**Background**

A drone-racing club runs its own fleet for races and training, and pays for every repair. It needs a 5-inch racing quadcopter, flown by radio from a live picture in goggles. Most flights end with a knock, and many with a crash on grass or gravel. About 200 craft a year are wanted.

**Goals**

- Thrust of at least eight times the take-off weight, in bursts of three seconds.
- Sustained racing in air up to 35 °C.
- Camera tilt adjustable by hand from 25 to 45 degrees upward.
- Electronics shielded from grass and stones, yet reached by undoing no more than four screws, with the propellers on.
- Bearings replaceable without scrapping a motor's winding. Guards at the arm ends replaceable with the motors in place.
- Frame damage must show at a glance before the next heat.

**Constraints**

- Motor axes 215 mm apart on the diagonal. With turning propellers, no more than 320 mm long, 300 mm wide and 80 mm high, without the battery.
- No more than 400 g without the battery.
- Each rotor mount bears 16 N of lift.
- Battery: six cells, 22.2 V, up to 210 g, 38 x 40 mm in section, with an XT60 plug.
- Propellers: bought, 127 mm across, 5 mm bore, hub 8 mm high, 15 N each at 28,500 rpm and 0.19 N m.
- Motors mount by four M3 screws on a 16 mm circle, and boards on 20 x 20 mm M2 patterns, as is standard.
- Video set: transmitter 30 mm square, and 10.8 mm high at its mounting holes; camera 20 mm wide with M2 side holes; antenna with a 3.6 mm stem.
- A premium product: performance and repair come before price.
- The maker is a small drone firm with machining, printing and electronics assembly, and suppliers for composites, sheet work, moulding, castings, coatings and standard parts.

# The design

**What the flight asks for**

I budget 315 g for the craft, so it takes off at 525 g, or 5.15 N. Four propellers give 60 N. Even at the 400 g limit, that is 60 / 5.98 = 10 times the weight. The structure is sized for 16 N upward at each motor.

**1. Rotor positions**

The motors stand at ±71 mm across and ±81 mm along, 215.4 mm on the diagonal. A square layout would put them 152 mm apart both ways. It also fits the size limit, but I prefer the narrower craft, with its rear rotors further behind the front ones. The price is a shorter lever in roll. The tips clear each other by 15 mm across and 35 mm along.

**2. One plate carries everything**

Four bolted arms would make a bent arm cheaper to replace, but they need a second plate, overlaps and screws that can loosen. One plate has no joints.

It is aluminium 7075-T6, 5 mm thick. Carbon laminate would save about 35 g, but it can hide split plies after a crash, and threads tapped into its edge would part them. Aluminium bends visibly, and takes the canopy's M2.5 edge threads with 1.25 mm of metal above and below.

- The arms are 7.5 mm wide beside the motor pad and 9.3 mm at 61 mm from the motor axis, where they start to flare. Stress there is 16 x 61 / (9.3 x 5² / 6) = 25 MPa.
- The weakest section lies beside the 20 mm openings, where 15 mm of width remains: 2 x 16 x 62.8 / (15 x 5² / 6) = 32 MPa.
- 7075-T6 yields near 500 MPa and bears about 160 MPa in fatigue, against 3 x 32 = 96 MPa even at a sharp notch. Strength in flight is ample, so stiffness sets the thickness. A 4 mm plate would have (4/5)³ = 51% of the stiffness.

**3. Battery below, electronics above**

On top, the pack would compete with the boards, camera and antenna for room. Below, it hangs in a 20 mm strap through two slots. Rubber pads 2 mm thick stand 0.5 mm proud of the strap, and the stack screws' heads are sunk. At 16 N a rotor the pack pulls 64 x 210 / 525 = 26 N on the strap, which must be drawn tighter than that to keep it on its pads. With a pack fitted, the craft stands on the pack.

**4. A motor that can be repaired**

A complete bought motor would be simpler. I buy the wound 2207 stator, the magnets and the bearings, and make the base, bell, ring and shaft, so that bearings or a whole rotor can be changed and the winding kept.

- Torque: 1750 rpm/V gives 5.46 mN m per ampere. At 36 A that is 0.196 N m, against the 0.19 needed. The margin is only 3%, which the motor's own drag can use up, so full thrust must be tested.
- For good, 15 A gives 0.082 N m, or about 6.5 N a rotor: five times the weight in all.
- Two 684 bearings sit in the base's tube, with a shoulder between them. The shaft slides in them, and one screw from below releases the rotor.
- An O-ring squeezed from 1 to 0.75 mm takes up the play. Its preload is an estimated 7 to 15 N, so at 15 N of thrust the rotor may rise slightly on the ring. That needs an endurance test, and if the ring wears or the rotor rattles, a spring washer of more than 16 N must take its place.
- The air gap is 0.25 mm, so both bearing seats and the stator's seat are turned in one chucking.

**5. Guards that clip on**

The bumpers are sintered PA12, with a 2 mm floor and three fingers that hook 0.6 mm over the motor pad. Screws would add parts beneath the craft. Holes of 6.2 mm clear the 5.7 mm motor screw heads, so a bumper comes off with the motor in place. The plate's slots also take wider motor patterns, but these holes suit only the 16 mm one.

**6. Canopy, camera and antenna**

One PA12 print, mostly 2 mm thick, holds camera and antenna. Four screws into posts would meet the limit, but a hook under the nose and two tail screws do the job with half as many. The canopy tips up 4.5 degrees, slides 2.6 mm forward and lifts off.

The camera turns between two cheeks, whose squeeze holds the setting. The window's ends stop it at 20 and 50 degrees. The vents face the air at a forward lean of 35 degrees. The antenna leans back 45 degrees, gripped by a silicone bush.

**7. Boards, heat and wiring**

The transmitter has the front pattern. The four-channel speed controller has the rear one, with the flight controller above it, both on silicone grommets. A 5.8 mm gap between the boards lets air through.

- Heat: two switches of 1.8 milliohm conduct in each drive, half as much again when hot: 4 x 2 x 15² x 0.0018 x 1.5 = 5 W.
- Three 20 AWG leads from each motor lie flat on the arm, and end on top of the speed controller, where an iron reaches them. Tape holds them 26 to 45 mm from the motor axis, where the stress is at most 16 x 45 / (8.6 x 5² / 6) = 20 MPa. Nearer the root it would hide the section that bears 25 MPa.
- The 14 AWG battery leads are tied to a tongue on the board, so that no pull reaches their pads.
- The camera's cable and the antenna's lead have spare loops, so both plug in while the canopy lies beside the plate.

**How the pieces are made, at 200 craft a year**

- Plate: milled from 5 mm plate, underside first; edge holes tapped in a jig; anodised.
- Canopy and bumpers: sintered from nylon powder, with no mould to pay for. The canopy's open underside lets the powder out.
- Motor base and bell: turned from 7075 bar, then milled and anodised.
- Rotor ring: turned from steel tube and blackened.
- Shaft: stainless steel 420, turned, hardened and ground.
- Boards: FR4, placed and reflowed.
- Battery pads: laser-cut from EPDM sheet.
- Marked board, one for each fleet: flat acrylic sheet, engraved with the four bumpers' outlines. It is cut out under the battery pads, which reach as low as the bumpers and could make a straight craft rock.
- Bought: stators, magnets, bearings, propellers, video set, receiver, capacitor, plug, strap and fasteners.

**Order of assembly**

1. Push the bumpers onto the plate.
2. Press shaft and ring to each bell, bond the magnets, and balance the rotor with putty.
3. Press the bearings into each base, bond the stator, lower the rotor in and retain it.
4. Screw the motors on from below; sleeve and tape their leads.
5. Lock eight M2 screws to the plate with nuts, then fit the transmitter.
6. Fit the speed controller, solder the twelve leads, then add spacers and flight controller.
7. Thread the strap and stick on the pads.
8. Fit camera and antenna to the canopy, plug them in, and hook and screw the canopy down.
9. Test without propellers, then fit them.

**Check against the brief**

- Thrust: met by calculation, 60 / 5.15 = 11.6 times the weight on the 315 g budget, and 10 times at the 400 g limit. Even there, eight times the weight needs only 12 N a rotor, or 0.19 x 12 / 15 / 0.00546 = 28 A of the 36 A allowed for three seconds, so the thin torque margin doesn't decide it.
- Sustained racing at 35 °C: to be tested. In still air the speed controller bears only idling, so a bench run under load needs a fan.
- Camera tilt: met, 20 to 50 degrees for the 25 to 45 asked. Its hold in a crash is to be tested.
- Shielding: not met yet. The canopy stops knocks, but its open vents, and the gaps at its flanks and tail, can let in grass and grit. All need a mesh that stops grass and stones; it also holds back air, so the test at 35 °C must be flown with it. The size of its openings and its fixing to the curved walls have to be worked out.
- Access: met, two screws, propellers on.
- Bearings: met. One screw frees the rotor; with the motor off the plate, a puller can draw the bearings from their seats.
- Guards: to be tested. The bumpers come off with the motors in place, but a thin blade must press three fingers aside under the rotor.
- Visible damage: not met yet. A hard crash bends an arm in plain sight, and then the whole plate is replaced. A slight bend may escape a glance, so the club gets a flat board marked with the bumpers' outlines. Between heats the craft is set on it without its pack, strap ends and plug laid aside, and a bent arm shows by a bumper that stands off the board or off its outline: one degree of bend 61 mm from the motor axis moves the motor by 61 x tan 1° = 1.1 mm. The arm's most stressed part is clear of tape, but a fine crack in a straight arm may still escape a glance. So may one beside the 20 mm openings, where the plate is weakest, as canopy, pads and pack cover it. How to make such cracks show has to be worked out.
- Diagonal: met, 215.4 mm for 215.
- Size: met, 289 x 269 x 71 mm over propellers and antenna, within 320 x 300 x 80 mm.
- Mass: to be weighed. The budget is 315 g; with the metal plate the craft may come to 360 to 390 g, which still meets the limit, but may leave only 10 g for the fuse and the mesh.
- 16 N a mount: met in the plate, with about 32 MPa of bending at its weakest section, or 96 MPa at a notch, against 160 MPa in fatigue. The O-ring, which also carries the lift, is to be tested.
- Battery, propeller, motor, board and video interfaces: met. A 38 x 40 mm pack takes 195 mm of the 250 mm strap, and the plug is an XT60. The 5 mm shaft stands 15.1 mm above the propeller's seat, for the 8 mm hub and a 7.1 mm nut. Motors have four M3 screws on a 16 mm circle, boards M2 screws at 20 x 20 mm. The front ones stand 15.5 mm above the plate, for 1.6 + 10.8 + 2.2 = 14.6 mm of nuts and transmitter. The canopy's cheeks stand 20 mm apart at the pivots, for the 20 mm camera, and the bush's 3.5 mm bore grips the 3.6 mm stem.
- Cost: not costed.

**Weak spots**

- The arms should ring near 118 Hz, an estimate to be tested. Hover turns the rotors at 475 x √(1.29 / 15) = 139 Hz, which is close. Balanced rotors and soft-mounted boards must keep this from the gyro.
- PA12 cushions less than a rubbery print would, so crashes on gravel must show whether the bumpers' bows need more room to give.
- The main battery rail has no fuse, and nothing protects the boards from a pack wired in reverse. Either can end in a fire, so the red battery lead must get a fuse that bears 4 x 36 = 144 A for three seconds and opens on a short or a reversed pack. Its rating has to be worked out and tested, and its mass kept within the 400 g.

The model that follows has no fuse, no mesh, no marked board and nothing that makes a fine crack show. I can't release the craft before all four are worked out and tested.

design.py (build123d, millimetres) builds the pieces and their assembly, and ends with product, the parts list, where each made piece names the folder of its shop programs. Its other words: bodies: what moves as one, the first standing still; joins: how the copies of a body hold; joints: a tree, each at 0 in the pose drawn; holds_by: the pair that keeps a setting, or hand, or load; stops: copies that meet at the end of a range; cables: drawn only; order: each copy with the way it comes from, and how far; show: about six seconds of the product at work; in_place: wound, tied or threaded where it sits; yearly: how many are made in a year; spec: the ratings, loads, sizes and flows of such a product; turn: leaves its place by turning; drives: what moves each axis; tools: tool points with their payload; balances: it walks, flies, swims or balances; tolerances: datums, sizes and fits that matter, by piece. Part 1 of 2:

FILE: design.py
"""HD 215: a 5-inch racing quadcopter. The nose points to -y; +x is the craft's left."""
import functools
import math

from build123d import *


# ---------------------------------------------------------------- plate
MOTOR_X, MOTOR_Y = 71, 81
PLATE_T = 5
SOLE = 2  # the bumpers' floor, on which the plate lies
DECK = SOLE + PLATE_T
ARM_ANGLE = 40
ARM_HALF, ARM_TAPER = 3.3, 0.022  # half the arm's width at the motor's axis, and its growth toward the root
CROTCH_R, FLANK_R = 30, 28
WAIST_X, WAIST_Y, WAIST_R = 17.5, 15.5, 3
BULGE_X, BULGE_Y, BULGE_R = 20.5, 12, 4
LOBE_APEX, LOBE_R = 26.3, 3.3  # where a lobe's flanks would meet, and its tip
LOBE_VALLEY, VALLEY_R = 5.25, 6.4
HEEL = (17.4, 2.2)  # corner of the two lobes beside the arm
NECK, NECK_R = 14.5, (5, 8)  # where the arm leaves the pad
PAD_HOLE = 8
MOTOR_SLOT_W, MOTOR_SLOT_SPAN = 3.2, (8, 10)  # for motor bases of 16 to 19 mm between opposite M3 holes
STACK_Y, STACK_PITCH, STACK_HOLE = 18.2, 20, 2.2  # the two 20 x 20 mm M2 electronics patterns
STACK_SINK_D, STACK_SINK = 4.2, 2.5  # screw heads lie sunk, clear of the battery
OPENING, OPENING_R = (20, 12), 5.5
CENTRE_HOLE = 13
STRAP_SLOT_X, STRAP_SLOT = 16.3, (2.8, 22)
EDGE_BREAK = 0.3
REBATE_R, REBATE_DEPTH = 4, 1.2  # under the front edge, for the canopy's hook
TAIL_SCREW_ANGLE, TAIL_THREAD, TAIL_PITCH, TAIL_TAP_DEPTH, TAIL_DRILL_DEPTH = 26.5, 2.5, 0.45, 6, 7.5  # two holes in the rear edge take the canopy's screws

# ---------------------------------------------------------------- bumpers, tape, strap and pads
BUMPER_WALL, BUMPER_PLAY, BUMPER_CUFF = 1.7, 0.15, 20.7
# Between the lobes the rim is slit into three fingers, which hook over the pad where a rubbery rim would cling
FINGER_T, FINGER_ANGLE, FINGER_ROOT, SLIT_ANGLE, TRENCH_R = 1, 36, 0.9, 6, (4.4, 6.9)
BARB, BARB_RAMP, BARB_PLAY, BARB_LAND = 0.6, 25, 0.05, 0.15
BUMPER_FOOT, BUMPER_LIP_R = (1.3, 1.9), 0.6
BOW, BOW_ROOM = [(14.6, 0), (15.9, 3), (15, 5.9)], 13.2  # radius and height of a bow's outside, and the radius behind it
HEAD_HOLE = 6.2  # motor screws and shaft screw come out through the floor
TAPE_FROM, TAPE_W, TAPE_T = 26, 19, 0.3  # near the motor, so that the arm's most stressed part stays in sight
LEAD_D = 1.8  # 20 AWG silicone wire
SLEEVE_AT, SLEEVE_DROOP, SLEEVE_L, SLEEVE_T = (10.5, 0, 3.8), 17, 8, 0.5
STRAP_W, STRAP_T, STRAP_L = 20, 1.5, 250  # 195 go round the plate's bars and a pack of 38 x 40, and the rest laps over
GRIP_PAD, GRIP_PAD_T = (30, 22), SOLE  # lower than all else under the plate

# ---------------------------------------------------------------- motor, heights above the plate
BASE_T, BASE_APEX, BASE_LOBE_R, BASE_VALLEY, BASE_FILLET = 3.5, 18.7, 3, 6, 5
BASE_PCD, BASE_THREAD = 16, 3  # the 16 mm M3 motor pattern
SEAT_D, TUBE_D, TUBE_TOP = 12.6, 11, 14.5
BEARING_BORE, BEARING_D, BEARING_W = 4, 9, 4  # 684ZZ
SEAT_BORE, JOURNAL_D = BEARING_D - 0.012, BEARING_BORE - 0.01  # N7; the shaft slides, so that the rotor lifts off once its screw is out
BEARING_Z = (2, TUBE_TOP - BEARING_W)
SHOULDER_D, LEAD_IN = 7.8, 0.3
STATOR_D, STATOR_H, STATOR_Z, SLOTS = 22, 7, 7.6, 12
YOKE_D, TOOTH_W, SHOE_T, SHOE_ANGLE = 13.2, 1.5, 0.7, 23
COIL_FROM, COIL_TURN, COIL_WIDTHS, COIL_END = 6.7, 0.8, (3.1, 3.5, 3.9, 4.3), 1.3
POLES, AIR_GAP, MAGNET_T, MAGNET_ANGLE = 14, 0.25, 1.7, 21  # north and south in turn
BOND = 0.05  # glue line
BELL_D, RING_ID, RING_Z, RING_TOP = 28, 26, 7.2, 15.7
RING_EDGE, RING_PRESS = 0.2, 0.04  # the ring is pressed on the bell's spigot and its teeth
COMB_H, MAGNET_PLAY = 2.5, 0.5  # a tooth of the bell stands between each two magnets: its height, and a magnet's play in degrees
PUTTY_T, PUTTY_ANGLE = 0.5, 28  # the balancing machine gives each rotor's dab its own length and place, and none stands proud of the magnets' faces
BELL_ID, BELL_CEILING = 23.5, 16.3
RIM_TOP, BROW, HUB_D, PROP_SEAT = 16.6, (12, 17.8), 10, 19.5
SPOKES, SPOKE_W, WINDOW_R, WINDOW_FILLET = 5, (2.6, 4.6), (4.9, 11.7), (1.6, 1.3)
RELIEF_Z, RELIEF_FROM = 16.9, 9  # between the spokes the rim is milled flat
FLUTE_D, FLUTE_DEEP, FLUTE_R, FLUTE_SPREAD = 1.5, 0.25, (6, 11.4), (0.45, 1.15)
SHAFT_D, SHAFT_PITCH, SHAFT_PRESS = 5, 0.8, 0.03  # M5 propeller shaft
THREAD_Z, SHAFT_TOP = 23.5, 34.6  # the thread runs through the lock nut's nylon ring
COLLAR_D, COLLAR_Z, SPIGOT_D = 7, 15, 5.4
ORING_CORD, ORING_SQUEEZED = 1, 0.75  # it takes up the bearings' play, and preloads them
PRELOAD_BAND = 0.03  # plus or minus, on the faces that set its squeeze
SHAFT_END = BEARING_Z[0] - ORING_SQUEEZED
END_THREAD, END_PITCH, END_TAP_DEPTH, END_DRILL_DEPTH = 2.5, 0.45, 5.5, 7

# ---------------------------------------------------------------- propeller, heights above its seat
BLADES = 3
PROP_HUB_D, PROP_HUB_H, PROP_DRAFT, ROOT_R = 13.8, 8, 1, 0.8
PROP_BORE = (5.1, 5.25)  # for the M5 shaft, at the seat and at the nut
PROP_CORE_R, PROP_CORE_ANGLE, PROP_CORE_DEPTH = (3.9, 5.4), 86, 6.2  # pockets that keep the hub's walls even
# radius, leading edge (across, height), trailing edge (across, height), thickness
BLADE = [(4.2, 3.6, 6.8, -3.3, 3.3, 3.2), (9, 5.8, 7.6, -4.2, 3, 2.7), (12.5, 7.5, 8.2, -5.3, 2.9, 2.1), (16, 8.3, 8.6, -6.4, 2.8, 1.7), (22, 8.7, 8.7, -6.2, 2.9, 1.6),
         (30, 8.8, 8.6, -5.6, 3.1, 1.5), (40, 8.1, 8, -4.9, 3.4, 1.45), (50, 6.5, 7.2, -4.2, 3.9, 1.2), (57, 4.9, 6.5, -3.7, 4.3, 1), (61, 3.8, 6.1, -3.4, 4.5, 0.9),
         (62.6, 3, 5.8, -3.1, 4.6, 0.8), (63.4, 1.7, 5.5, -2.4, 4.7, 0.7)]
CAMBER = 0.05  # share of the chord
BLADE_EDGE = 0.35  # the trailing edge
FOIL = [(0.03, 0.48), (0.12, 0.83), (0.3, 1), (0.6, 0.8), (0.85, 0.45)]  # shares of the chord and of the thickness, behind the round nose
NUT_FLANGE, NUT_AF, NUT_HEX_H, NUT_H = (11.8, 1), 8, 4.7, 7.1  # DIN 6926 M5

# name, x, y, sense seen from above (1 anticlockwise), angle of a blade, angle of a spoke
ROTORS = [("front right", -MOTOR_X, -MOTOR_Y, -1, 3.5, 305), ("front left", MOTOR_X, -MOTOR_Y, 1, 177, 285),
          ("rear left", MOTOR_X, MOTOR_Y, -1, 175, 305), ("rear right", -MOTOR_X, MOTOR_Y, 1, 6, 312)]

# ---------------------------------------------------------------- canopy
WALL = 2
# height, half width, front y, back y, fullness in front and behind (2 is an ellipse)
POD = [(0, 23.4, -39, 42.5, 4.2, 5), (7, 23.3, -39, 42.5, 4.2, 5), (14, 22.9, -38.5, 41.4, 4.2, 4.6), (23, 22, -37, 36.5, 4.2, 3.9), (31, 21.2, -35, 26, 4, 3.2),
       (38, 20.3, -31, 15, 3.6, 2.9), (45, 18.4, -25, 5, 3.2, 2.8), (50, 15.5, -20, -2.5, 2.8, 2.7), (52.5, 10, -16, -7.5, 2.4, 2.4)]
HEAD = [(-6, 12.6, -41, 22, 15, 2.2), (0, 12.6, -41, 23, 15, 2.2), (6, 12.3, -41, 24, 13, 2.2), (13, 7.6, -40.8, 27, 7.5, 2.2), (20, 7.2, -40.4, 29, 6, 2.2),
        (27, 9.8, -39.8, 28, 5.5, 2.2), (33, 11.9, -38.8, 24.5, 5.5, 2.2), (39, 13, -37, 17.5, 5, 2.3), (46, 13.3, -34, 7.5, 4, 2.4), (52, 12.7, -30.3, -1.3, 3.2, 2.5),
        (56.5, 10.8, -26, -8, 2.6, 2.4), (59, 7.2, -22.3, -12.8, 2.3, 2.3), (60.1, 1.5, -18.4, -16.6, 2, 2)]
CRUISE = 35  # the vents face the air at this forward lean, and are drawn as seen along the airflow
LOWER_VENT_X, LOWER_VENT_ARCH, LOWER_VENT_REACH = (6.4, 20), [(19.4, 8.8, 4.2), (6.4, 2, 6)], (27, 48)
SILL_Z, SILL_R = 11, 3.8
UPPER_VENT, UPPER_VENT_R, UPPER_VENT_REACH = [(9, 17.8), (26, 2.8), (26, 45), (9, 45)], 2.5, 35
RIM_R, CHEEK_X = 1, 13.6
DIMPLE_X, DIMPLE_R, DIMPLE_PATH = 1.3, 1.6, [(-40, 33), (-39.3, 36.5)]  # two shallow flutes under the window
FLANK_Y, FLANK_Z = (-24, -11), 1.5  # skirts beside the plate
SKIRT_W, SKIRT_Z, SKIRT_PLAY = 23.4, 0.5, 0.4
HOOK, HOOK_W, HOOK_PLAY = 2, 14, (0.2, 0.6)  # lies in the plate's rebate; its play at root and tip
TIP_Y, TIP_ANGLE, SLIDE = -39, 4.5, HOOK + 0.6  # with its two screws out, the canopy tips up about its nose, slides forward and lifts off
TAIL_ARCHES = [(20.6, 17.3), (13, 25)]  # width and top: over the battery leads' tie, and for a USB plug of 10.6 x 8.5
FOOT_Y, FOOT_TOP = 37.2, 14  # two feet beside the arch stand on the plate
LUG_W, LUG_T, LUG_Z, LUG_HOLE = 6.4, 3, (1.5, 12), 2.9  # from each foot a lug reaches down behind the plate's edge, and is screwed to it
NOTCH_X, NOTCH_H = 14.4, 2  # the front motors' leads pass under the canopy's edge
SIDE_X, SIDE_STEP = 16.4, [(13, DECK + STRAP_T + 0.5), (19.5, 14.2)]  # the flanks rise over the strap, and again over the rear leads, where the cooling air leaves
ANTENNA_TIP, ANTENNA_LEAN = (0, 36.4, 46), 45  # the mouth of the canopy's tube
MAST = [(3.1, 0), (3.4, 6), (3.9, 13), (4.9, 17.5), (8, 21)]  # radius, and distance below the mouth
STEM_D, STEM_IN, CAP_D, CAP_FROM, CAP_TO = 3.6, 19, 16.4, 16, 28.5
MAST_BORE = STEM_D + 0.4
BUSH, BUSH_SEAT, BUSH_FROM = (3.5, 5.5, 5), 5.2, 14  # silicone, squeezed by a fifth, grips the stem as a soft mast would

# ---------------------------------------------------------------- camera and electronics
PIVOT, TILT, TILT_RANGE = (0, -19.6, 37.2), 45, (20, 50)
CAMERA, CAMERA_CORNER, CAMERA_FACE, CAMERA_BACK = (20, 21), 2.5, 6, 8  # the 20 mm micro camera mount
LENS_D, LENS_FROM, LENS_TO = 14, 11.5, 19
CHEEK_OUT, WASHER_T = 13.3, 0.3  # the pivot screws squeeze the cheeks, which keeps the tilt
WINDOW_W, WINDOW_CORNER = 14.8, 6
VTX, VTX_POST, VTX_H, VTX_AERIAL_X = 29, 12.9, 10.8, 1.8
VTX_BOARD_Z, VTX_BOARD_T = (2.2, 7.7), 1
VTX_PANEL, VTX_CLAMP_X = (14, 10, 0.3), (-2, 9)  # the top cover's raised field, and the screws of the camera cable's clamp
NUT_M2_H, LOCK_NUT_M2_H, STACK_SCREW_L, REAR_SCREW_L = 1.6, 2.2, 18, 20
BOARD_T, BOARD_HOLE = 1.6, 3
GROMMET_D, GROMMET_FOOT, GROMMET_GIVE = 4.5, 1.4, 0.3  # a flange's height as fitted, and its squeeze
GROMMET_H = 2 * GROMMET_FOOT + BOARD_T
SPACER = (2.2, 4, 3)  # between the boards: it lifts the USB socket over the battery leads
GROMMET_Z = (DECK + NUT_M2_H, DECK + NUT_M2_H + GROMMET_H + SPACER[2])
ESC_Z, FC_Z = [z + GROMMET_FOOT for z in GROMMET_Z]
STACK_TOP = GROMMET_Z[1] + GROMMET_H
ESC_HALF, ESC_FRONT, ESC_BACK, ESC_CORNER = 19, -20.8, 16, 3.5
TONGUE_HALF, TONGUE_L, EAR = 5.3, 3.3, 1.8  # a cable tie binds the battery leads to it, so that no pull reaches their pads
POWER_LEAD_D = 3.4  # 14 AWG silicone wire
TIE_W, TIE_T, TIE_HEAD, TIE_BITE = 2.5, 1, (3.6, 4.7, 5), 0.4
# solder pads, sockets and capacitor, in the boards' own coordinates
PHASE_X, PHASE_YS = 17.6, [-16.6 + 5.2 * k for k in range(6)]
BATTERY_PAD = (3.6, 12.2)
SOCKET_X, SOCKET_Y, SOCKET_PINS, SOCKET_H = -1.2, -13.4, 8, 1.5  # the mouths of two JST SH sockets, 1 mm pitch
PAD_PITCH, VIDEO_PADS, RADIO_PADS = 1.4, (-12.6, -1), (12.6, 1)
CAPACITOR, CAPACITOR_AT, CAP_PITCH, CAP_LEG_D = (8, 20), (7.6, -17.7), 3.5, 0.6  # soldered, and staked with silicone
CAP_LEGS = [(CAPACITOR_AT[0], CAPACITOR_AT[1] + side * CAP_PITCH / 2) for side in (1, -1)]
LANE_X = 17.4  # the middle one of three leads beside the transmitter
FC_SIDE, FC_CORNER = 28, 3
RECEIVER, RECEIVER_Y, FOAM_T = (12, 11, 3.6), STACK_Y + RADIO_PADS[1], 1
PLUG, PLUG_PITCH, PLUG_Y, SHEATH_L = (15.6, 8, 16), 7.2, 70, 7  # XT60 battery plug, on edge behind the tail at the end of its loose leads

UP = (Align.CENTER, Align.CENTER, Align.MIN)
DOWN = (Align.CENTER, Align.CENTER, Align.MAX)


def polar(r, angle):
    return r * math.cos(math.radians(angle)), r * math.sin(math.radians(angle))


def outline(corners):
    """A face through corners (x, y, radius)."""
    points = [Vector(x, y) for x, y, _ in corners]
    arcs = []
    for k, (p, (_, _, r)) in enumerate(zip(points, corners)):
        a, b = (points[k - 1] - p).normalized(), (points[(k + 1) % len(points)] - p).normalized()
        half = math.radians(a.get_angle(b)) / 2
        arcs.append((p + a * (r / math.tan(half)), p + (a + b).normalized() * (r / math.sin(half) - r), p + b * (r / math.tan(half))))
    edges = []
    for k, arc in enumerate(arcs):
        edges += [Edge.make_three_point_arc(*arc), Edge.make_line(arc[2], arcs[(k + 1) % len(arcs)][0])]
    face = Face(Wire(edges))
    return face if face.normal_at().Z > 0 else -face


def turned(profile, mode=Mode.ADD):
    """Revolves a profile of (radius, height) about z."""
    with BuildSketch(Plane.XZ, mode=Mode.PRIVATE) as section:
        Polygon(*profile, align=None)
    revolve(section.sketch, Axis.Z, mode=mode)


# ================================================================ frame
def arm_edge(along, side):
    """A point on the rear left arm's edge, from the motor's axis; side 1 faces the tail, -1 the flank."""
    (x, y), (u, v) = polar(-along, ARM_ANGLE), polar(side * (ARM_HALF + ARM_TAPER * along), ARM_ANGLE + 90)
    return x + u, y + v


def arm_edge_at(x, side):
    (x0, y0), (x1, y1) = arm_edge(0, side), arm_edge(1, side)
    return x, MOTOR_Y + y0 + (x - MOTOR_X - x0) * (y1 - y0) / (x1 - x0)


PAD = [(*arm_edge(NECK, -1), NECK_R[1]), (HEEL[1], -HEEL[0], LOBE_R), (LOBE_VALLEY, -LOBE_VALLEY, VALLEY_R), (LOBE_APEX, 0, LOBE_R), (LOBE_VALLEY, LOBE_VALLEY, VALLEY_R),
       (0, LOBE_APEX, LOBE_R), (-LOBE_VALLEY, LOBE_VALLEY, VALLEY_R), (-HEEL[0], HEEL[1], LOBE_R), (*arm_edge(NECK, 1), NECK_R[0])]
CROTCH_Y = arm_edge_at(0, 1)[1]
CROTCH_CENTRE = CROTCH_Y + CROTCH_R / math.cos(math.radians(ARM_ANGLE) - math.atan(ARM_TAPER))  # of the plate's front and rear edges
REBATE_Y, REBATE_SPAN = CROTCH_R + SLIDE - CROTCH_CENTRE - REBATE_R, HOOK_W + 1
STACK_HOLES = [(sx * STACK_PITCH / 2, y + sy * STACK_PITCH / 2) for y in (-STACK_Y, STACK_Y) for sy in (-1, 1) for sx in (-1, 1)]
MOTORS = [(x, y) for _, x, y, *_ in ROTORS]


def tail_plane(side, z):
    """On the plate's rear edge at a canopy screw, facing out."""
    out = Vector(*polar(1, 90 + side * TAIL_SCREW_ANGLE))
    return Plane(Vector(0, CROTCH_CENTRE, z) - out * CROTCH_R, x_dir=(0, 0, 1), z_dir=out)


TAIL_HOLES = [tail_plane(side, PLATE_T / 2) for side in (-1, 1)]


@functools.cache
def plate_outline():
    quarter = [(BULGE_X, BULGE_Y, BULGE_R), (WAIST_X, WAIST_Y, WAIST_R), (*arm_edge_at(WAIST_X, -1), FLANK_R), *[(MOTOR_X + x, MOTOR_Y + y, r) for x, y, r in PAD]]
    half = [*quarter, (0, CROTCH_Y, CROTCH_R), *[(-x, y, r) for x, y, r in reversed(quarter)]]
    return outline(half + [(-x, -y, r) for x, y, r in half])


def make_plate():
    with BuildPart() as plate:
        extrude(plate_outline(), amount=PLATE_T)
        with BuildSketch():
            with Locations((0, -STACK_Y), (0, STACK_Y)):
                RectangleRounded(*OPENING, OPENING_R)
            with GridLocations(2 * STRAP_SLOT_X, 0, 2, 1):
                SlotOverall(STRAP_SLOT[1], STRAP_SLOT[0], rotation=90)
        extrude(amount=PLATE_T, mode=Mode.SUBTRACT)
        under, *_, top = plate.faces().sort_by(Axis.Z)
        slots = under.inner_wires().sort_by(Axis.X)
        chamfer(top.edges() + slots[0].edges() + slots[-1].edges(), EDGE_BREAK)  # so that they don't cut fingers, strap and leads
        with BuildSketch():
            Circle(CENTRE_HOLE / 2)
            with Locations(*MOTORS):
                Circle(PAD_HOLE / 2)
                with PolarLocations(sum(MOTOR_SLOT_SPAN) / 2, 4):
                    SlotCenterToCenter(MOTOR_SLOT_SPAN[1] - MOTOR_SLOT_SPAN[0], MOTOR_SLOT_W)
        extrude(amount=PLATE_T, mode=Mode.SUBTRACT)
        with Locations(*[Location((x, y, 0), (180, 0, 0)) for x, y in STACK_HOLES]):
            CounterBoreHole(STACK_HOLE / 2, STACK_SINK_D / 2, STACK_SINK)
        with BuildSketch():
            with Locations((0, REBATE_Y)):
                SlotCenterToCenter(REBATE_SPAN, 2 * REBATE_R)
        extrude(amount=REBATE_DEPTH, mode=Mode.SUBTRACT)
        with Locations(*TAIL_HOLES):
            Cylinder(TAIL_THREAD / 2, 2 * TAIL_TAP_DEPTH, mode=Mode.SUBTRACT)
            Cylinder((TAIL_THREAD - TAIL_PITCH) / 2, TAIL_DRILL_DEPTH, align=DOWN, mode=Mode.SUBTRACT)
    return plate.part


def pad_outline(grow):
    """The rear left motor pad about its own axis, with a stub of arm."""
    stub = 2 * BUMPER_CUFF
    face = outline([(*arm_edge(stub, -1), 2), *PAD, (*arm_edge(stub, 1), 2)])
    return Face(face.outer_wire().offset_2d(grow))


def make_bumper_a():
    """For the rear left and front right arms."""
    valley = math.sqrt(2) * LOBE_VALLEY + VALLEY_R / math.cos(math.pi / 4 - math.atan2(LOBE_VALLEY, LOBE_APEX - LOBE_VALLEY))  # to the centre of its curve
    face, tip, catch = VALLEY_R - BUMPER_PLAY, VALLEY_R + BARB, DECK + BARB_PLAY
    top = catch + BARB_LAND + (tip - face) / math.tan(math.radians(BARB_RAMP))
    with BuildPart() as finger:
        with BuildSketch(Plane.XZ.rotated((0, 0, 180 - FINGER_ANGLE / 2))):
            Polygon((face - FINGER_T, FINGER_ROOT), (face, FINGER_ROOT), (face, catch), (tip, catch), (tip, catch + BARB_LAND), (face, top), (face - FINGER_T / 2, top),
                    (face - FINGER_T, top - FINGER_T / 2), align=None)
        revolve(axis=Axis.Z, revolution_arc=FINGER_ANGLE)
    with BuildPart() as trench:
        extrude(sector(*TRENCH_R, FINGER_ANGLE + 2 * SLIT_ANGLE).moved(Location((0, 0, FINGER_ROOT), 180)), amount=DECK, dir=(0, 0, 1))
    with BuildPart() as bumper:
        extrude(pad_outline(BUMPER_WALL), amount=DECK, dir=(0, 0, 1))
        chamfer(bumper.edges().group_by(Axis.Z)[0], *BUMPER_FOOT, reference=bumper.faces().sort_by(Axis.Z)[0])
        fillet(bumper.edges().group_by(Axis.Z)[-1], BUMPER_LIP_R)
        with BuildSketch(Plane.XZ.rotated((0, 0, -90))):  # three bows spring from lobe to lobe
            with BuildLine():
                ThreePointArc(*BOW)
                Polyline(BOW[0], (VALLEY_R, 0), (VALLEY_R, SOLE), (BOW_ROOM, SOLE), (BOW_ROOM, BOW[2][1]), BOW[2])
            make_face()
        revolve(axis=Axis.Z, revolution_arc=270)
        extrude(pad_outline(BUMPER_PLAY).moved(Pos(0, 0, SOLE)), amount=PLATE_T, dir=(0, 0, 1), mode=Mode.SUBTRACT)
        split(bisect_by=Plane(polar(-BUMPER_CUFF, ARM_ANGLE), z_dir=polar(1, ARM_ANGLE)))
        with PolarLocations(valley, 3, -45, 270):
            add(trench.part, mode=Mode.SUBTRACT)
            add(finger.part)
        with Locations((0, 0), *[polar(BASE_PCD / 2, 90 * k) for k in range(4)]):
            Hole(HEAD_HOLE / 2)
    return bumper.part


def make_bumper_b():
    with BuildPart() as bumper:
        mirror(make_bumper_a(), about=Plane.YZ)
    return bumper.part


def make_tape():
    """Wound round the arm and its three leads; it lies along x, the motor's axis at the origin."""
    with BuildPart() as tape:
        for more, mode in ((TAPE_T, Mode.ADD), (0, Mode.SUBTRACT)):
            for along in (TAPE_FROM, TAPE_FROM + TAPE_W):
                half, leads = ARM_HALF + ARM_TAPER * along + more + (along > TAPE_FROM) * 0.1, 1.5 * LEAD_D + more / 2
                with BuildSketch(Plane.YZ.offset(along)):
                    Polygon((-half, -PLATE_T - more), (half, -PLATE_T - more), (half, more / 2), (leads, LEAD_D + more), (-leads, LEAD_D + more), (-half, more / 2), align=None)
            loft(mode=mode)
    return tape.part


def make_sleeve():
    """Heat-shrink over the three leads where they leave the motor."""
    with BuildPart() as sleeve:
        with BuildSketch(Plane.YZ):
            SlotOverall(3 * LEAD_D + 2 * SLEEVE_T, LEAD_D + 2 * SLEEVE_T)
            SlotOverall(3 * LEAD_D, LEAD_D, mode=Mode.SUBTRACT)
        extrude(amount=SLEEVE_L)
    return sleeve.part


def make_strap():
    """Runs under the plate, up through both slots and down outside their bars. The rest of its length, which goes on round the pack to the buckle, is left out with the pack"""
    slot, t = STRAP_SLOT_X + STRAP_SLOT[0] / 2, STRAP_T
    with BuildPart() as strap:
        with BuildSketch(Plane.XZ):
            Polygon((0, -t), (slot, -t), (slot, PLATE_T), (BULGE_X, PLATE_T), (BULGE_X, -t), (BULGE_X + t, -t), (BULGE_X + t, PLATE_T + t), (slot - t, PLATE_T + t), (slot - t, 0), (0, 0),
                    align=None)
            fillet(vertices().group_by(Axis.Y)[-1] + [vertices().sort_by_distance((slot, -t))[0]], t - 0.1)
            mirror(about=Plane.YZ)
        extrude(amount=STRAP_W / 2, both=True)
    return strap.part


def make_grip_pad():
    """Keeps the battery from sliding; open over the plate's air hole and two screws."""
    with BuildPart() as pad:
        with BuildSketch():
            with Locations((0, 3.8)):
                RectangleRounded(*GRIP_PAD, 2)
            with Locations((0, -OPENING[1] / 2)):
                RectangleRounded(OPENING[0], 2 * OPENING[1], OPENING_R, mode=Mode.SUBTRACT)
            with Locations((-STACK_PITCH / 2, STACK_PITCH / 2), (STACK_PITCH / 2, STACK_PITCH / 2)):
                Circle(STACK_SINK_D / 2, mode=Mode.SUBTRACT)
        extrude(amount=GRIP_PAD_T)
    return pad.part


# ================================================================ canopy
def eased(rows, count=30):
    """Rows at even steps, on curves that pass through the given ones and never overshoot them."""
    steps = [math.dist(a[:4], b[:4]) for a, b in zip(rows, rows[1:])]
    rates = [[(v - u) / h for u, v in zip(a, b)] for a, b, h in zip(rows, rows[1:], steps)]
    slopes = [rates[0], *([2 * p * q / (p + q) if p * q > 0 else 0 for p, q in zip(a, b)] for a, b in zip(rates, rates[1:])), rates[-1]]
    out = []
    for i in range(count):
        s, k = i * sum(steps) / (count - 1), 0
        while k < len(steps) - 1 and s > steps[k]:
            s, k = s - steps[k], k + 1
        t, h = s / steps[k], steps[k]
        out.append([(1 + 2 * t) * (1 - t) ** 2 * a + t * (1 - t) ** 2 * h * p + t * t * (3 - 2 * t) * b + t * t * (t - 1) * h * q
                    for a, b, p, q in zip(rows[k], rows[k + 1], slopes[k], slopes[k + 1])])
    return out


def level(z, half, front, back, n_front, n_back, count=32):
    """One horizontal section of a hull."""
    points = []
    for k in range(count):
        v, u = polar(1, 360 * k / count)
        n = (n_back + n_front) / 2 + (n_back - n_front) / 2 * v
        r = (abs(u) ** n + abs(v) ** n) ** (-1 / n)
        points.append(Vector(half * r * u, (front + back) / 2 + (back - front) / 2 * r * v, z))
    return Wire([Edge.make_spline(points, periodic=True, parameters=list(range(count + 1)))])


def hull(rows):
    return Solid.make_loft([level(*row) for row in eased(rows)])


def room(rows):
    """The rows of the room inside a hull: sloping walls are set in further, and the crown is lowered."""
    out = []
    for k, row in enumerate(rows[:-1]):
        a, b = rows[max(k - 1, 0)], rows[k + 1]
        inset = [WALL * min(math.hypot(1, (b[i] - a[i]) / (b[0] - a[0])), 1.8) for i in (1, 2, 3)]
        out.append((min(row[0], rows[-1][0] - WALL - 0.2), row[1] - inset[0], row[2] + inset[1], row[3] - inset[2], *row[4:]))
    return out


def lens_plane(tilt):
    return Plane(PIVOT, x_dir=(1, 0, 0), z_dir=(0, *polar(1, 180 - tilt)))


AIRFLOW = Plane((0, 0, 0), x_dir=(1, 0, 0), z_dir=(0, *polar(1, 180 - CRUISE)))
ANTENNA = Plane(ANTENNA_TIP, x_dir=(1, 0, 0), z_dir=(0, *polar(1, 90 - ANTENNA_LEAN)))


def rims(builder):
    """The edges that the last cut left on a hull's skin."""
    skin = builder.faces().sort_by(SortBy.AREA)[-1]
    return [edge for edge in builder.edges(Select.NEW) if edge.geom_type == GeomType.BSPLINE and edge in skin.edges()]


def make_canopy():
    with BuildPart() as scoop:
        with BuildSketch(AIRFLOW.offset(UPPER_VENT_REACH)):
            Polygon(*UPPER_VENT, align=None)
        extrude(amount=40)
        fillet(scoop.edges().sort_by(Axis.Z)[0], UPPER_VENT_R)
    with BuildPart() as intake:
        for reach in LOWER_VENT_REACH:
            sill = (SILL_Z - reach * AIRFLOW.z_dir.Z) / AIRFLOW.y_dir.Z
            with BuildSketch(AIRFLOW.offset(reach)):
                add(outline([*[(x, sill, SILL_R) for x in LOWER_VENT_X], *LOWER_VENT_ARCH]))
        loft(ruled=True)
    with BuildPart() as pod:
        add(hull(POD))
        add(intake.part, mode=Mode.SUBTRACT)
        fillet(rims(pod), RIM_R)
        add(scoop.part, mode=Mode.SUBTRACT)
        fillet([e for e in rims(pod) if e.center().X > UPPER_VENT[0][0] + 1], RIM_R)
        split(bisect_by=Plane.YZ)
        mirror(about=Plane.YZ)
    with BuildPart() as bay:  # the room for the boards, into which the camera's cheeks hang
        add(hull(room(POD)))
        with BuildSketch(Plane.YZ):
            add(outline([(PIVOT[1] - 20, PIVOT[2] + 2, 1), (PIVOT[1] + 1, PIVOT[2] - 7, 5), (PIVOT[1] + 16, PIVOT[2] + 15, 1), (PIVOT[1] - 20, PIVOT[2] + 15, 1)]))
        extrude(amount=CHEEK_X, both=True, mode=Mode.SUBTRACT)
        Box(SKIRT_W + 1, 100, 2 * DECK, mode=Mode.SUBTRACT)
        with Locations((0, FOOT_Y, 0)):
            Box(2 * SIDE_X + 1, 10, 2 * FOOT_TOP, align=(Align.CENTER, Align.MIN, Align.CENTER), mode=Mode.SUBTRACT)
    with BuildPart() as mast:
        with BuildSketch(Plane.XZ):
            with BuildLine():
                Spline(*[(r, -down) for r, down in MAST])
                Polyline((MAST[-1][0], -MAST[-1][1]), (0, -MAST[-1][1] - 4), (0, 0), (MAST[0][0], 0))
            make_face()
        revolve(axis=Axis.Z)
        fillet(mast.edges().group_by(Axis.Z)[-1].filter_by(GeomType.CIRCLE), RIM_R)
    with BuildPart() as hook:  # curved like the plate's front edge
        tip, (high, low) = CROTCH_R + HOOK, [SOLE + REBATE_DEPTH - play for play in HOOK_PLAY]
        turned([(CROTCH_R - WALL, SKIRT_Z), (tip - 0.6, SKIRT_Z), (tip, SKIRT_Z + 0.6), (tip, low), (CROTCH_R, high), (CROTCH_R - WALL, high)])
        Box(HOOK_W, 2 * tip, 2 * DECK, align=(Align.CENTER, Align.MIN, Align.CENTER), mode=Mode.INTERSECT)
    with BuildPart() as skirt:  # the nose reaches down between the arms, and hooks under the plate
        with Locations((0, -CROTCH_CENTRE, SKIRT_Z)):
            Cylinder(CROTCH_R - SKIRT_PLAY, DECK, align=UP)
        Box(SKIRT_W, 2 * CROTCH_CENTRE, 3 * DECK, mode=Mode.INTERSECT)
        with Locations((0, -CROTCH_CENTRE)):
            add(hook.part)
    with BuildPart() as below:  # all that is cut away under the plate's top face
        Box(60, 100, 2 * DECK)
        add(skirt.part, mode=Mode.SUBTRACT)
        with BuildSketch(Plane.YZ):
            add(outline([(FLANK_Y[0], DECK + 3, 1), (FLANK_Y[0] + 3, FLANK_Z, 4), (FLANK_Y[1], FLANK_Z, 2), (FLANK_Y[1], DECK + 3, 1)]))
        flank = extrude(amount=10, mode=Mode.PRIVATE)
        with Locations((BULGE_X, 0, 0), (-BULGE_X - 10, 0, 0)):
            add(flank, mode=Mode.SUBTRACT)
        with BuildSketch(Plane.YZ):
            add(outline([(FLANK_Y[1], SOLE, 1), (50, SOLE, 1), (50, SIDE_STEP[1][1], 1), (*SIDE_STEP[1], 4), (*SIDE_STEP[0], 4), (FLANK_Y[1], SIDE_STEP[0][1], 1)]))
        step_up = extrude(amount=10, mode=Mode.PRIVATE)
        with Locations((SIDE_X, 0, 0), (-SIDE_X - 10, 0, 0)):
            add(step_up)
    with BuildPart() as lugs:
        with Locations(*[tail_plane(side, LUG_Z[0]).offset(LUG_T) for side in (-1, 1)]):
            Box(LUG_Z[1] - LUG_Z[0], LUG_W, LUG_T + 1, align=(Align.MIN, Align.CENTER, Align.MAX))
        extrude(plate_outline(), amount=DECK, mode=Mode.SUBTRACT)
        with Locations(*[tail_plane(side, SOLE + PLATE_T / 2) for side in (-1, 1)]):
            Cylinder(LUG_HOLE / 2, 3 * LUG_T, mode=Mode.SUBTRACT)
    with BuildPart() as dimple:
        a, b = [Vector(0, *at) for at in DIMPLE_PATH]
        with BuildSketch(Plane((a + b) / 2, x_dir=b - a, z_dir=(b - a).cross(Vector(0, 1, 0)))):
            SlotCenterToCenter((b - a).length, 2 * DIMPLE_R)
            split(bisect_by=Plane.XZ, keep=Keep.BOTTOM)
        revolve(axis=Axis(a, b - a))
    with BuildPart() as window:  # the lens sweeps it, and its ends are the camera's stops
        for tilt in TILT_RANGE:
            with BuildSketch(lens_plane(tilt)):
                RectangleRounded(WINDOW_W, LENS_D, WINDOW_CORNER)
            extrude(amount=LENS_TO + 10)
        with BuildSketch(Plane.YZ):
            ends = [lens_plane(tilt).from_local_coords((0, way * (LENS_D / 2 - WINDOW_CORNER), reach)) for tilt, way, reach in
                    ((TILT_RANGE[0], -1, 0), (TILT_RANGE[0], -1, LENS_TO + 10), (TILT_RANGE[1], 1, LENS_TO + 10), (TILT_RANGE[1], 1, 0))]
            Polygon(*[(p.Y, p.Z) for p in ends], align=None)
        extrude(amount=WINDOW_W / 2, both=True)
    with BuildPart() as head:
        add(hull(HEAD))
        add(window.part, mode=Mode.SUBTRACT)
        fillet(head.faces().sort_by(SortBy.AREA)[-1].inner_wires().edges(), RIM_R)
        with GridLocations(2 * DIMPLE_X, 0, 2, 1):
            add(dimple.part, mode=Mode.SUBTRACT)
    with BuildPart() as canopy:
        add(pod.part)
        add(head.part)
        add(mast.part.moved(ANTENNA.location))
        add(bay.part, mode=Mode.SUBTRACT)
        add(hull(room(HEAD[4:])), mode=Mode.SUBTRACT)
        add(below.part, mode=Mode.SUBTRACT)
        with Locations(ANTENNA):
            Cylinder(MAST_BORE / 2, BUSH_FROM, align=DOWN, mode=Mode.SUBTRACT)
        with Locations(ANTENNA.offset(-BUSH_FROM)):
            Cylinder(BUSH_SEAT / 2, 12, align=DOWN, mode=Mode.SUBTRACT)
        # room for the camera's body, and its pivots
        for tilt, back in ((TILT, 3 * CAMERA_BACK), (TILT_RANGE[1] + 1, CAMERA_BACK)):
            with BuildSketch(lens_plane(tilt).offset(CAMERA_FACE + 0.2)):
                RectangleRounded(CAMERA[0] + 0.5, CAMERA[1] + 0.5, CAMERA_CORNER)
            extrude(amount=-CAMERA_FACE - back - 0.4, mode=Mode.SUBTRACT)
        for side in (-1, 1):
            cheek = Plane(PIVOT, z_dir=(side, 0, 0))
            with BuildSketch(cheek.offset(CAMERA[0] / 2)):
                Circle(3.5)
            extrude(amount=CHEEK_OUT - CAMERA[0] / 2)
            with Locations(cheek.offset(CHEEK_OUT)):
                Cylinder(3, 2, align=UP, mode=Mode.SUBTRACT)
                Cylinder(1.2, 4, align=DOWN, mode=Mode.SUBTRACT)
        # ways for the leads
        with BuildSketch(Plane.XZ.offset(-STACK_HOLES[-1][1])):
            for wide, top in TAIL_ARCHES:
                RectangleRounded(wide, 2 * top, 2)
        extrude(amount=-20, mode=Mode.SUBTRACT)
        with BuildSketch(Plane.XZ.offset(1.5 - FLANK_Y[0])):
            with Locations((0, DECK)), GridLocations(2 * NOTCH_X + 12, 0, 2, 1):
                RectangleRounded(12, 2 * NOTCH_H, 1)
        extrude(amount=22, mode=Mode.SUBTRACT)
        add(lugs.part)
    return canopy.part


def arm_place(x, y):
    """On the plate's top face at a motor's axis, with +x along the arm toward its root."""
    return Location((x, y, DECK), (0, 0, math.degrees(math.atan2(-math.copysign(polar(1, ARM_ANGLE)[1], y), -math.copysign(polar(1, ARM_ANGLE)[0], x)))))


# ================================================================ motor
def base_outline():
    return outline([corner for k in range(4) for corner in ((*polar(BASE_APEX, 90 * k), BASE_LOBE_R), (*polar(BASE_VALLEY, 90 * k + 45), BASE_FILLET))])


TUBE_OD = TUBE_D - BOND
BASE_BORE = [(SEAT_BORE / 2 + LEAD_IN, 0), (SEAT_BORE / 2, LEAD_IN), (SEAT_BORE / 2, BEARING_Z[0] + BEARING_W), (SHOULDER_D / 2, BEARING_Z[0] + BEARING_W),
             (SHOULDER_D / 2, BEARING_Z[1]), (SEAT_BORE / 2, BEARING_Z[1]), (SEAT_BORE / 2, TUBE_TOP - LEAD_IN), (SEAT_BORE / 2 + LEAD_IN, TUBE_TOP)]


def make_motor_base():
    with BuildPart() as base:
        extrude(base_outline(), amount=BASE_T)
        turned([(0, BASE_T), (SEAT_D / 2, BASE_T), (SEAT_D / 2, STATOR_Z), (TUBE_OD / 2, STATOR_Z), (TUBE_OD / 2, TUBE_TOP - LEAD_IN), (TUBE_OD / 2 - LEAD_IN, TUBE_TOP), (0, TUBE_TOP)])
        turned([(0, 0), *BASE_BORE, (0, TUBE_TOP)], Mode.SUBTRACT)
        with PolarLocations(BASE_PCD / 2, 4):
            Hole(BASE_THREAD / 2)
    return base.part


def sector(inner, outer, angle):
    with BuildSketch(mode=Mode.PRIVATE) as piece:
        with BuildLine():
            a, b = CenterArc((0, 0), inner, -angle / 2, angle), CenterArc((0, 0), outer, -angle / 2, angle)
            Line(a @ 0, b @ 0)
            Line(a @ 1, b @ 1)
        make_face()
    return piece.sketch


def make_stator_core():
    shoe = sector(STATOR_D / 2 - SHOE_T, STATOR_D / 2, SHOE_ANGLE)
    with BuildPart() as core:
        with BuildSketch(Plane.XY.offset(STATOR_Z)):
            Circle(YOKE_D / 2)
            with PolarLocations(0, SLOTS):
                Rectangle(STATOR_D / 2 - SHOE_T / 2, TOOTH_W, align=(Align.MIN, Align.CENTER))
                add(shoe)
            Circle(TUBE_D / 2, mode=Mode.SUBTRACT)
        extrude(amount=STATOR_H)
    return core.part


def make_winding():
    """Twelve coils, and the ring of wires that joins them in three phases."""
    with BuildPart() as coil:
        for k, width in enumerate(COIL_WIDTHS):
            with BuildPart() as turn:
                with BuildSketch(Plane.YZ.offset(COIL_FROM + k * COIL_TURN)):
                    RectangleRounded(width, STATOR_H + 2 * COIL_END, 1.4)
                extrude(amount=COIL_TURN + 0.15)
                fillet(turn.edges().group_by(Axis.X)[0] + turn.edges().group_by(Axis.X)[-1], 0.4)
        Box(2 * STATOR_D, TOOTH_W, STATOR_H, mode=Mode.SUBTRACT)
    with BuildPart() as winding:
        with Locations((0, 0, STATOR_Z + STATOR_H / 2)), PolarLocations(0, SLOTS):
            add(coil.part)
        turned([(COIL_FROM + 1.1, STATOR_Z - 0.5), (COIL_FROM + 2.2, STATOR_Z - 0.5), (COIL_FROM + 2.2, STATOR_Z - 2), (COIL_FROM + 1.1, STATOR_Z - 2)])
    return winding.part


def make_magnet():
    with BuildPart() as magnet:
        extrude(sector(STATOR_D / 2 + AIR_GAP, STATOR_D / 2 + AIR_GAP + MAGNET_T, MAGNET_ANGLE).moved(Pos(0, 0, STATOR_Z)), amount=STATOR_H, dir=(0, 0, 1))
    return magnet.part


def make_rotor_ring():
    with BuildPart() as ring:
        with Locations((0, 0, RING_Z)):
            Cylinder(BELL_D / 2, RING_TOP - RING_Z, align=UP)
            Hole(RING_ID / 2)
        chamfer(ring.edges().filter_by(GeomType.CIRCLE), RING_EDGE)
    return ring.part


SPIGOT_Z = STATOR_Z + STATOR_H
SPIGOT_R, COMB_Z, POCKET_ANGLE = (RING_ID + RING_PRESS) / 2, SPIGOT_Z - COMB_H, MAGNET_ANGLE + MAGNET_PLAY
BELL_CROWN = [(BELL_D / 2, RIM_TOP - 0.3), (BELL_D / 2 - 0.4, RIM_TOP + 0.2), BROW, (HUB_D / 2, PROP_SEAT)]


def crown_height(r):
    return PROP_SEAT + (r - HUB_D / 2) * (BROW[1] - PROP_SEAT) / (BROW[0] - HUB_D / 2)


@functools.cache
def bell_window():
    """The window between the spoke on +x and the next one."""
    with BuildSketch(mode=Mode.PRIVATE) as window:
        Circle(WINDOW_R[1])
        Circle(WINDOW_R[0], mode=Mode.SUBTRACT)
        with PolarLocations(0, SPOKES):
            Polygon((WINDOW_R[0] - 1, -SPOKE_W[0] / 2), (BROW[0], -SPOKE_W[1] / 2), (BROW[0], SPOKE_W[1] / 2), (WINDOW_R[0] - 1, SPOKE_W[0] / 2), align=None, mode=Mode.SUBTRACT)
        fillet([v for v in window.vertices() if math.hypot(v.X, v.Y) > sum(WINDOW_R) / 2], WINDOW_FILLET[1])
        fillet([v for v in window.vertices() if math.hypot(v.X, v.Y) < sum(WINDOW_R) / 2], WINDOW_FILLET[0])
    return window.faces().sort_by_distance(polar(8, 180 / SPOKES))[0]


def spoke_half(r):
    """Half the width of a spoke at this radius."""
    return (SPOKE_W[0] + (SPOKE_W[1] - SPOKE_W[0]) * (r - WINDOW_R[0] + 1) / (BROW[0] - WINDOW_R[0] + 1)) / 2


def flute_path(side):
    """The centre of the ball that cuts a flute along the spoke on +x."""
    return [Vector(r, side * y, crown_height(math.hypot(r, y)) + FLUTE_D / 2 - FLUTE_DEEP) for r, y in zip(FLUTE_R, FLUTE_SPREAD)]


def make_bell():
    with BuildPart() as flutes:
        for side in (-1, 1):
            a, b = flute_path(side)
            with BuildSketch(Plane((a + b) / 2, x_dir=b - a, z_dir=(b - a).cross(Vector(0, 0, -1)))):
                SlotCenterToCenter((b - a).length, FLUTE_D)
                split(bisect_by=Plane.XZ)
            revolve(axis=Axis(a, b - a))
    with BuildPart() as bell:
        turned([(SHAFT_D / 2, BELL_CEILING + LEAD_IN), (SHAFT_D / 2 + LEAD_IN, BELL_CEILING), (BELL_ID / 2, BELL_CEILING), (BELL_ID / 2, COMB_Z), (SPIGOT_R - RING_EDGE, COMB_Z),
                (SPIGOT_R, COMB_Z + RING_EDGE), (SPIGOT_R, RING_TOP), (BELL_D / 2, RING_TOP), *BELL_CROWN, (SHAFT_D / 2, PROP_SEAT)])
        pocket = sector(STATOR_D / 2, BELL_D / 2, POCKET_ANGLE)
        with BuildSketch(Plane.XY.offset(SPIGOT_Z)):  # the magnets' pockets
            with PolarLocations(0, POLES):
                add(pocket)
        extrude(amount=-COMB_H, mode=Mode.SUBTRACT)
        with BuildSketch():
            with PolarLocations(0, SPOKES):
                add(bell_window())
        extrude(amount=PROP_SEAT, mode=Mode.SUBTRACT)
        with BuildSketch(Plane.XY.offset(RELIEF_Z)):
            Circle(BELL_D / 2)
            Circle(RELIEF_FROM, mode=Mode.SUBTRACT)
            with PolarLocations(0, SPOKES):
                Polygon(*[(r, side * spoke_half(r)) for r, side in ((WINDOW_R[0], -1), (BELL_D, -1), (BELL_D, 1), (WINDOW_R[0], 1))], align=None, mode=Mode.SUBTRACT)
        extrude(amount=PROP_SEAT - RELIEF_Z, mode=Mode.SUBTRACT)
        with PolarLocations(0, SPOKES):
            add(flutes.part, mode=Mode.SUBTRACT)
    return bell.part


def make_putty():
    """Lies inside the bell's spigot, against which the rotor's spin presses it."""
    with BuildPart() as putty:
        extrude(sector(BELL_ID / 2 - PUTTY_T, BELL_ID / 2, PUTTY_ANGLE).moved(Pos(0, 0, SPIGOT_Z)), amount=BELL_CEILING - SPIGOT_Z, dir=(0, 0, 1))
    return putty.part

def make_shaft():
    journal, seat = JOURNAL_D / 2, (SHAFT_D + SHAFT_PRESS) / 2
    with BuildPart() as shaft:
        turned([(0, SHAFT_END), (journal - 0.2, SHAFT_END), (journal, SHAFT_END + 0.2), (journal, TUBE_TOP), (SPIGOT_D / 2, TUBE_TOP), (SPIGOT_D / 2, COLLAR_Z), (COLLAR_D / 2, COLLAR_Z),
                (COLLAR_D / 2, BELL_CEILING), (seat, BELL_CEILING), (seat, PROP_SEAT), (SHAFT_D / 2, PROP_SEAT), (SHAFT_D / 2, SHAFT_TOP - 0.6), (SHAFT_D / 2 - 0.6, SHAFT_TOP), (0, SHAFT_TOP)])
        with Locations((0, 0, SHAFT_END)):
            Cylinder(END_THREAD / 2, END_TAP_DEPTH, align=UP, mode=Mode.SUBTRACT)
            Cylinder((END_THREAD - END_PITCH) / 2, END_DRILL_DEPTH, align=UP, mode=Mode.SUBTRACT)
    return shaft.part


def make_bearing_inner():
    with BuildPart() as ring:
        Cylinder(2.8, BEARING_W, align=UP)
        Hole(BEARING_BORE / 2)
    return ring.part


def make_bearing_outer():
    with BuildPart() as ring:  # with its balls and shields
        turned([(3.7, 0), (BEARING_D / 2, 0), (BEARING_D / 2, BEARING_W), (3.7, BEARING_W), (3.7, BEARING_W - 0.3), (2.85, BEARING_W - 0.3), (2.85, 0.3), (3.7, 0.3)])
    return ring.part


def make_oring():
    with BuildPart() as ring:
        Torus((BEARING_BORE + ORING_CORD) / 2, ORING_CORD / 2)
    return ring.part


# ================================================================ propellers
def blade_section(r, lead_y, lead_z, trail_y, trail_z, thick):
    """A cambered aerofoil with a round nose."""
    lead, trail = Vector(r, lead_y, lead_z), Vector(r, trail_y, trail_z)
    up = (trail - lead).cross(Vector(1, 0, 0)).normalized()
    stations = [*[(s, share * thick) for s, share in FOIL], (1, BLADE_EDGE)]
    back, face = [[lead + (trail - lead) * s + up * (4 * CAMBER * s * (1 - s) * (lead_y - trail_y) + side * t / 2) for s, t in stations] for side in (1, -1)]
    runs = [math.sqrt(s) for s, _ in stations]
    return Wire([Edge.make_spline([*back[::-1], lead, *face], parameters=[*(1 - u for u in runs[::-1]), 1, *(1 + u for u in runs)]), Edge.make_line(face[-1], back[-1])])


@functools.cache
def blade():
    return Solid.make_loft([blade_section(*row) for row in eased(BLADE)])


def make_propeller_ccw():
    """5 x 3.8 inch, three blades: 15 N and 0.19 N m at 28,500 rpm."""
    lean = math.tan(math.radians(PROP_DRAFT))
    with BuildPart() as pocket:
        for z in (0, PROP_CORE_DEPTH):
            with BuildSketch(Plane.XY.offset(z)):
                add(sector(PROP_CORE_R[0] + lean * z, PROP_CORE_R[1] - lean * z, PROP_CORE_ANGLE - z))
        loft()
    with BuildPart() as prop:
        Cone(PROP_HUB_D / 2, PROP_HUB_D / 2 - lean * (PROP_HUB_H + 2), PROP_HUB_H + 2, rotation=(0, 0, 180 / BLADES), align=UP)
        with PolarLocations(0, BLADES):
            add(blade())
        fillet(prop.edges(Select.NEW), ROOT_R)
        with Locations((0, 0, PROP_HUB_H)):  # the nut's seat
            Cylinder(PROP_HUB_D / 2 + ROOT_R, 3, align=UP, mode=Mode.SUBTRACT)
        Cone(PROP_BORE[0] / 2, PROP_BORE[1] / 2, PROP_HUB_H, align=UP, mode=Mode.SUBTRACT)
        with PolarLocations(0, BLADES, 180 / BLADES):
            add(pocket.part, mode=Mode.SUBTRACT)
    return prop.part


def make_propeller_cw():
    with BuildPart() as prop:
        mirror(make_propeller_ccw(), about=Plane.XZ)
    return prop.part


def make_prop_nut():
    with BuildPart() as nut:
        with BuildSketch():
            RegularPolygon(NUT_AF / 2, 6, major_radius=False)
        extrude(amount=NUT_HEX_H)
        turned([(0, 0), (5, 0), (5, NUT_HEX_H - 0.6), (NUT_AF / 2, NUT_HEX_H), (0, NUT_HEX_H)], Mode.INTERSECT)
        turned([(0, 0), (NUT_FLANGE[0] / 2, 0), (NUT_FLANGE[0] / 2, NUT_FLANGE[1]), (3.9, 1.8), (3.9, NUT_H), (0, NUT_H)])
        fillet(nut.edges().group_by(Axis.Z)[-1], 0.7)
        Hole(SHAFT_D / 2)
        with Locations((0, 0, NUT_H - 1.9)):  # the crown is rolled over the insert
            Cylinder(3.1, 1.6, align=UP, mode=Mode.SUBTRACT)
            Cylinder(2.9, 1.9, align=UP, mode=Mode.SUBTRACT)
    return nut.part


def make_nut_insert():
    with BuildPart() as insert:
        with Locations((0, 0, NUT_H - 1.9)):
            Cylinder(3.1, 1.6, align=UP)
            Hole(SHAFT_D / 2)
    return insert.part


# ================================================================ video set
def make_camera():
    """Looks along +z from its pivot."""
    with BuildPart() as camera:
        with BuildSketch(Plane.XY.offset(2 - CAMERA_BACK)):
            RectangleRounded(*CAMERA, CAMERA_CORNER)
        extrude(amount=CAMERA_FACE + CAMERA_BACK - 2)
        chamfer(camera.edges().group_by(Axis.Z)[-1], 0.5)
        with GridLocations(2, CAMERA[1], 7, 2):  # cooling grooves
            Box(0.8, 1, CAMERA_FACE + CAMERA_BACK, mode=Mode.SUBTRACT)
        with Locations((0, 0, CAMERA_FACE)):
            with GridLocations(15, 15, 2, 2):
                Hole(1.4, 1.5)
                with Locations((0, 0, -1.5)):  # the heads of the case's four screws
                    Cylinder(1.2, 1, align=UP)
                with Locations((0, 0, -1)):
                    Cylinder(0.5, 1, align=UP, mode=Mode.SUBTRACT)
            Cylinder(LENS_D / 2, LENS_FROM - CAMERA_FACE, align=UP)
        with GridLocations(CAMERA[0], 0, 2, 1), Locations((0, 0), (0, -5)):
            Cylinder(1, 7, rotation=(0, 90, 0), mode=Mode.SUBTRACT)
    return camera.part


def make_camera_back():
    with BuildPart() as back:
        with BuildSketch(Plane.XY.offset(-CAMERA_BACK)):
            RectangleRounded(*CAMERA, CAMERA_CORNER)
        extrude(amount=2)
        chamfer(back.edges().group_by(Axis.Z)[0], 0.8)
    return back.part


def make_lens_barrel():
    with BuildPart() as barrel:
        turned([(0, LENS_FROM), (LENS_D / 2, LENS_FROM), (LENS_D / 2, LENS_TO - 0.5), (LENS_D / 2 - 0.5, LENS_TO), (4.2, LENS_TO), (4, LENS_TO - 1.5), (0, LENS_TO - 1.5)])
    return barrel.part


def make_lens():
    with BuildPart() as lens:
        with Locations((0, 0, LENS_TO - 8.2)):
            Sphere(8)
        split(bisect_by=Plane.XY.offset(LENS_TO - 1.5))
        Cylinder(3.9, 3 * LENS_TO, mode=Mode.INTERSECT)
    return lens.part


def make_transmitter():
    """Three metal covers that four corner screws hold together, and the USB-C socket."""
    (low, high), t = VTX_BOARD_Z, VTX_BOARD_T
    with BuildPart() as case:
        for z, top, side in ((0, low, 27), (low + t, high, 24), (high + t, VTX_H, 27)):
            with BuildSketch(Plane.XY.offset(z)):
                RectangleRounded(side, side, 3)
            extrude(amount=top - z)
            with Locations((0, 0, z)), GridLocations(2 * VTX_POST, 2 * VTX_POST, 2, 2):
                Cylinder(2, top - z - (0.9 if top == VTX_H else 0), align=UP)
            with Locations((0, 0, z)), GridLocations(STACK_PITCH, STACK_PITCH, 2, 2):
                Cylinder(2.6, top - z, align=UP)
        with Locations((0, 0, low + t + 1.6)):  # the gap between the two boards' shields
            Box(VTX, 14, 1.4, align=UP, mode=Mode.SUBTRACT)
            Box(14, VTX, 1.4, align=UP, mode=Mode.SUBTRACT)
        with GridLocations(2 * VTX_POST, 2 * VTX_POST, 2, 2):
            Cylinder(0.8, VTX_H, align=UP)
            with Locations((0, 0, VTX_H - 0.9)):
                Cylinder(1.6, 1, align=UP)
                with Locations((0, 0, 0.4)):
                    Cylinder(0.7, 1, align=UP, mode=Mode.SUBTRACT)
        with Locations((0, 0, high + t)):
            with Locations((11.5, 0)):
                Box(8, 14.6, 3, align=UP, mode=Mode.SUBTRACT)
            with Locations((-4, 13)):  # over the solder pads
                Box(7, 3, 3, align=UP, mode=Mode.SUBTRACT)
            with Locations((VTX_AERIAL_X, 12.6)):  # the antenna plug's clamp
                Box(4, 3.4, 2.6, align=UP)
        with BuildSketch(Plane.XY.offset(VTX_H)):
            with Locations((-5, -0.3)):
                RectangleRounded(*VTX_PANEL[:2], 1)
        extrude(amount=VTX_PANEL[2])
        with BuildSketch(Plane.XY.offset(low + t)):  # the camera cable's clamp
            with Locations((sum(VTX_CLAMP_X) / 2, -VTX_POST)):
                SlotCenterToCenter(VTX_CLAMP_X[1] - VTX_CLAMP_X[0], 2.6)
        extrude(amount=0.8)
        with Locations(*[(x, -VTX_POST, low + t + 0.8) for x in VTX_CLAMP_X]):
            Cylinder(1.2, 0.7, align=UP)
            with Locations((0, 0, 0.3)):
                Cylinder(0.5, 0.4, align=UP, mode=Mode.SUBTRACT)
        with Locations((-3, -9, VTX_H), (-3, 8.5, VTX_H)), GridLocations(2.2, 0, 3, 1):
            Box(0.8, 5, 0.8, mode=Mode.SUBTRACT)
        with BuildSketch(Plane.YZ.offset(7)):
            with Locations((-2.6, high + t + 1.6)):
                SlotOverall(8.9, 3.2)
        extrude(amount=8)
        with BuildSketch(Plane.YZ.offset(9)):
            with Locations((-2.6, high + t + 1.6)):
                SlotOverall(8.3, 2.6)
                Rectangle(6.6, 0.7, mode=Mode.SUBTRACT)
        extrude(amount=6, mode=Mode.SUBTRACT)
        with GridLocations(STACK_PITCH, STACK_PITCH, 2, 2):
            Hole(STACK_HOLE / 2)
    return case.part


def make_transmitter_board():
    with BuildPart() as board:
        with BuildSketch():
            Rectangle(VTX - 0.6, VTX - 0.6)
            with GridLocations(2 * VTX_POST, 2 * VTX_POST, 2, 2):
                Circle(2)
                Circle(0.8, mode=Mode.SUBTRACT)
            with GridLocations(STACK_PITCH, STACK_PITCH, 2, 2):
                Circle(STACK_HOLE / 2, mode=Mode.SUBTRACT)
        extrude(amount=VTX_BOARD_T)
    return board.part


def make_antenna_stem():
    with BuildPart() as stem:
        with Locations((0, 0, -STEM_IN)):
            Cylinder(STEM_D / 2, STEM_IN + CAP_FROM - 4.5, align=UP)
    return stem.part


def make_antenna_foot():
    with BuildPart() as foot:
        turned([(0, CAP_FROM - 4.5), (2.7, CAP_FROM - 4.5), (3, CAP_FROM), (CAP_D / 2 - 1.2, CAP_FROM + 0.6), (CAP_D / 2, CAP_FROM + 1.8), (CAP_D / 2, CAP_FROM + 3.5), (0, CAP_FROM + 3.5)])
    return foot.part


def make_antenna_cap():
    with BuildPart() as cap:
        with Locations((0, 0, CAP_FROM + 3.5)):
            Cylinder(CAP_D / 2 - 0.1, CAP_TO - CAP_FROM - 3.5, align=UP)
        fillet(cap.edges().group_by(Axis.Z)[-1], 1.5)
    return cap.part
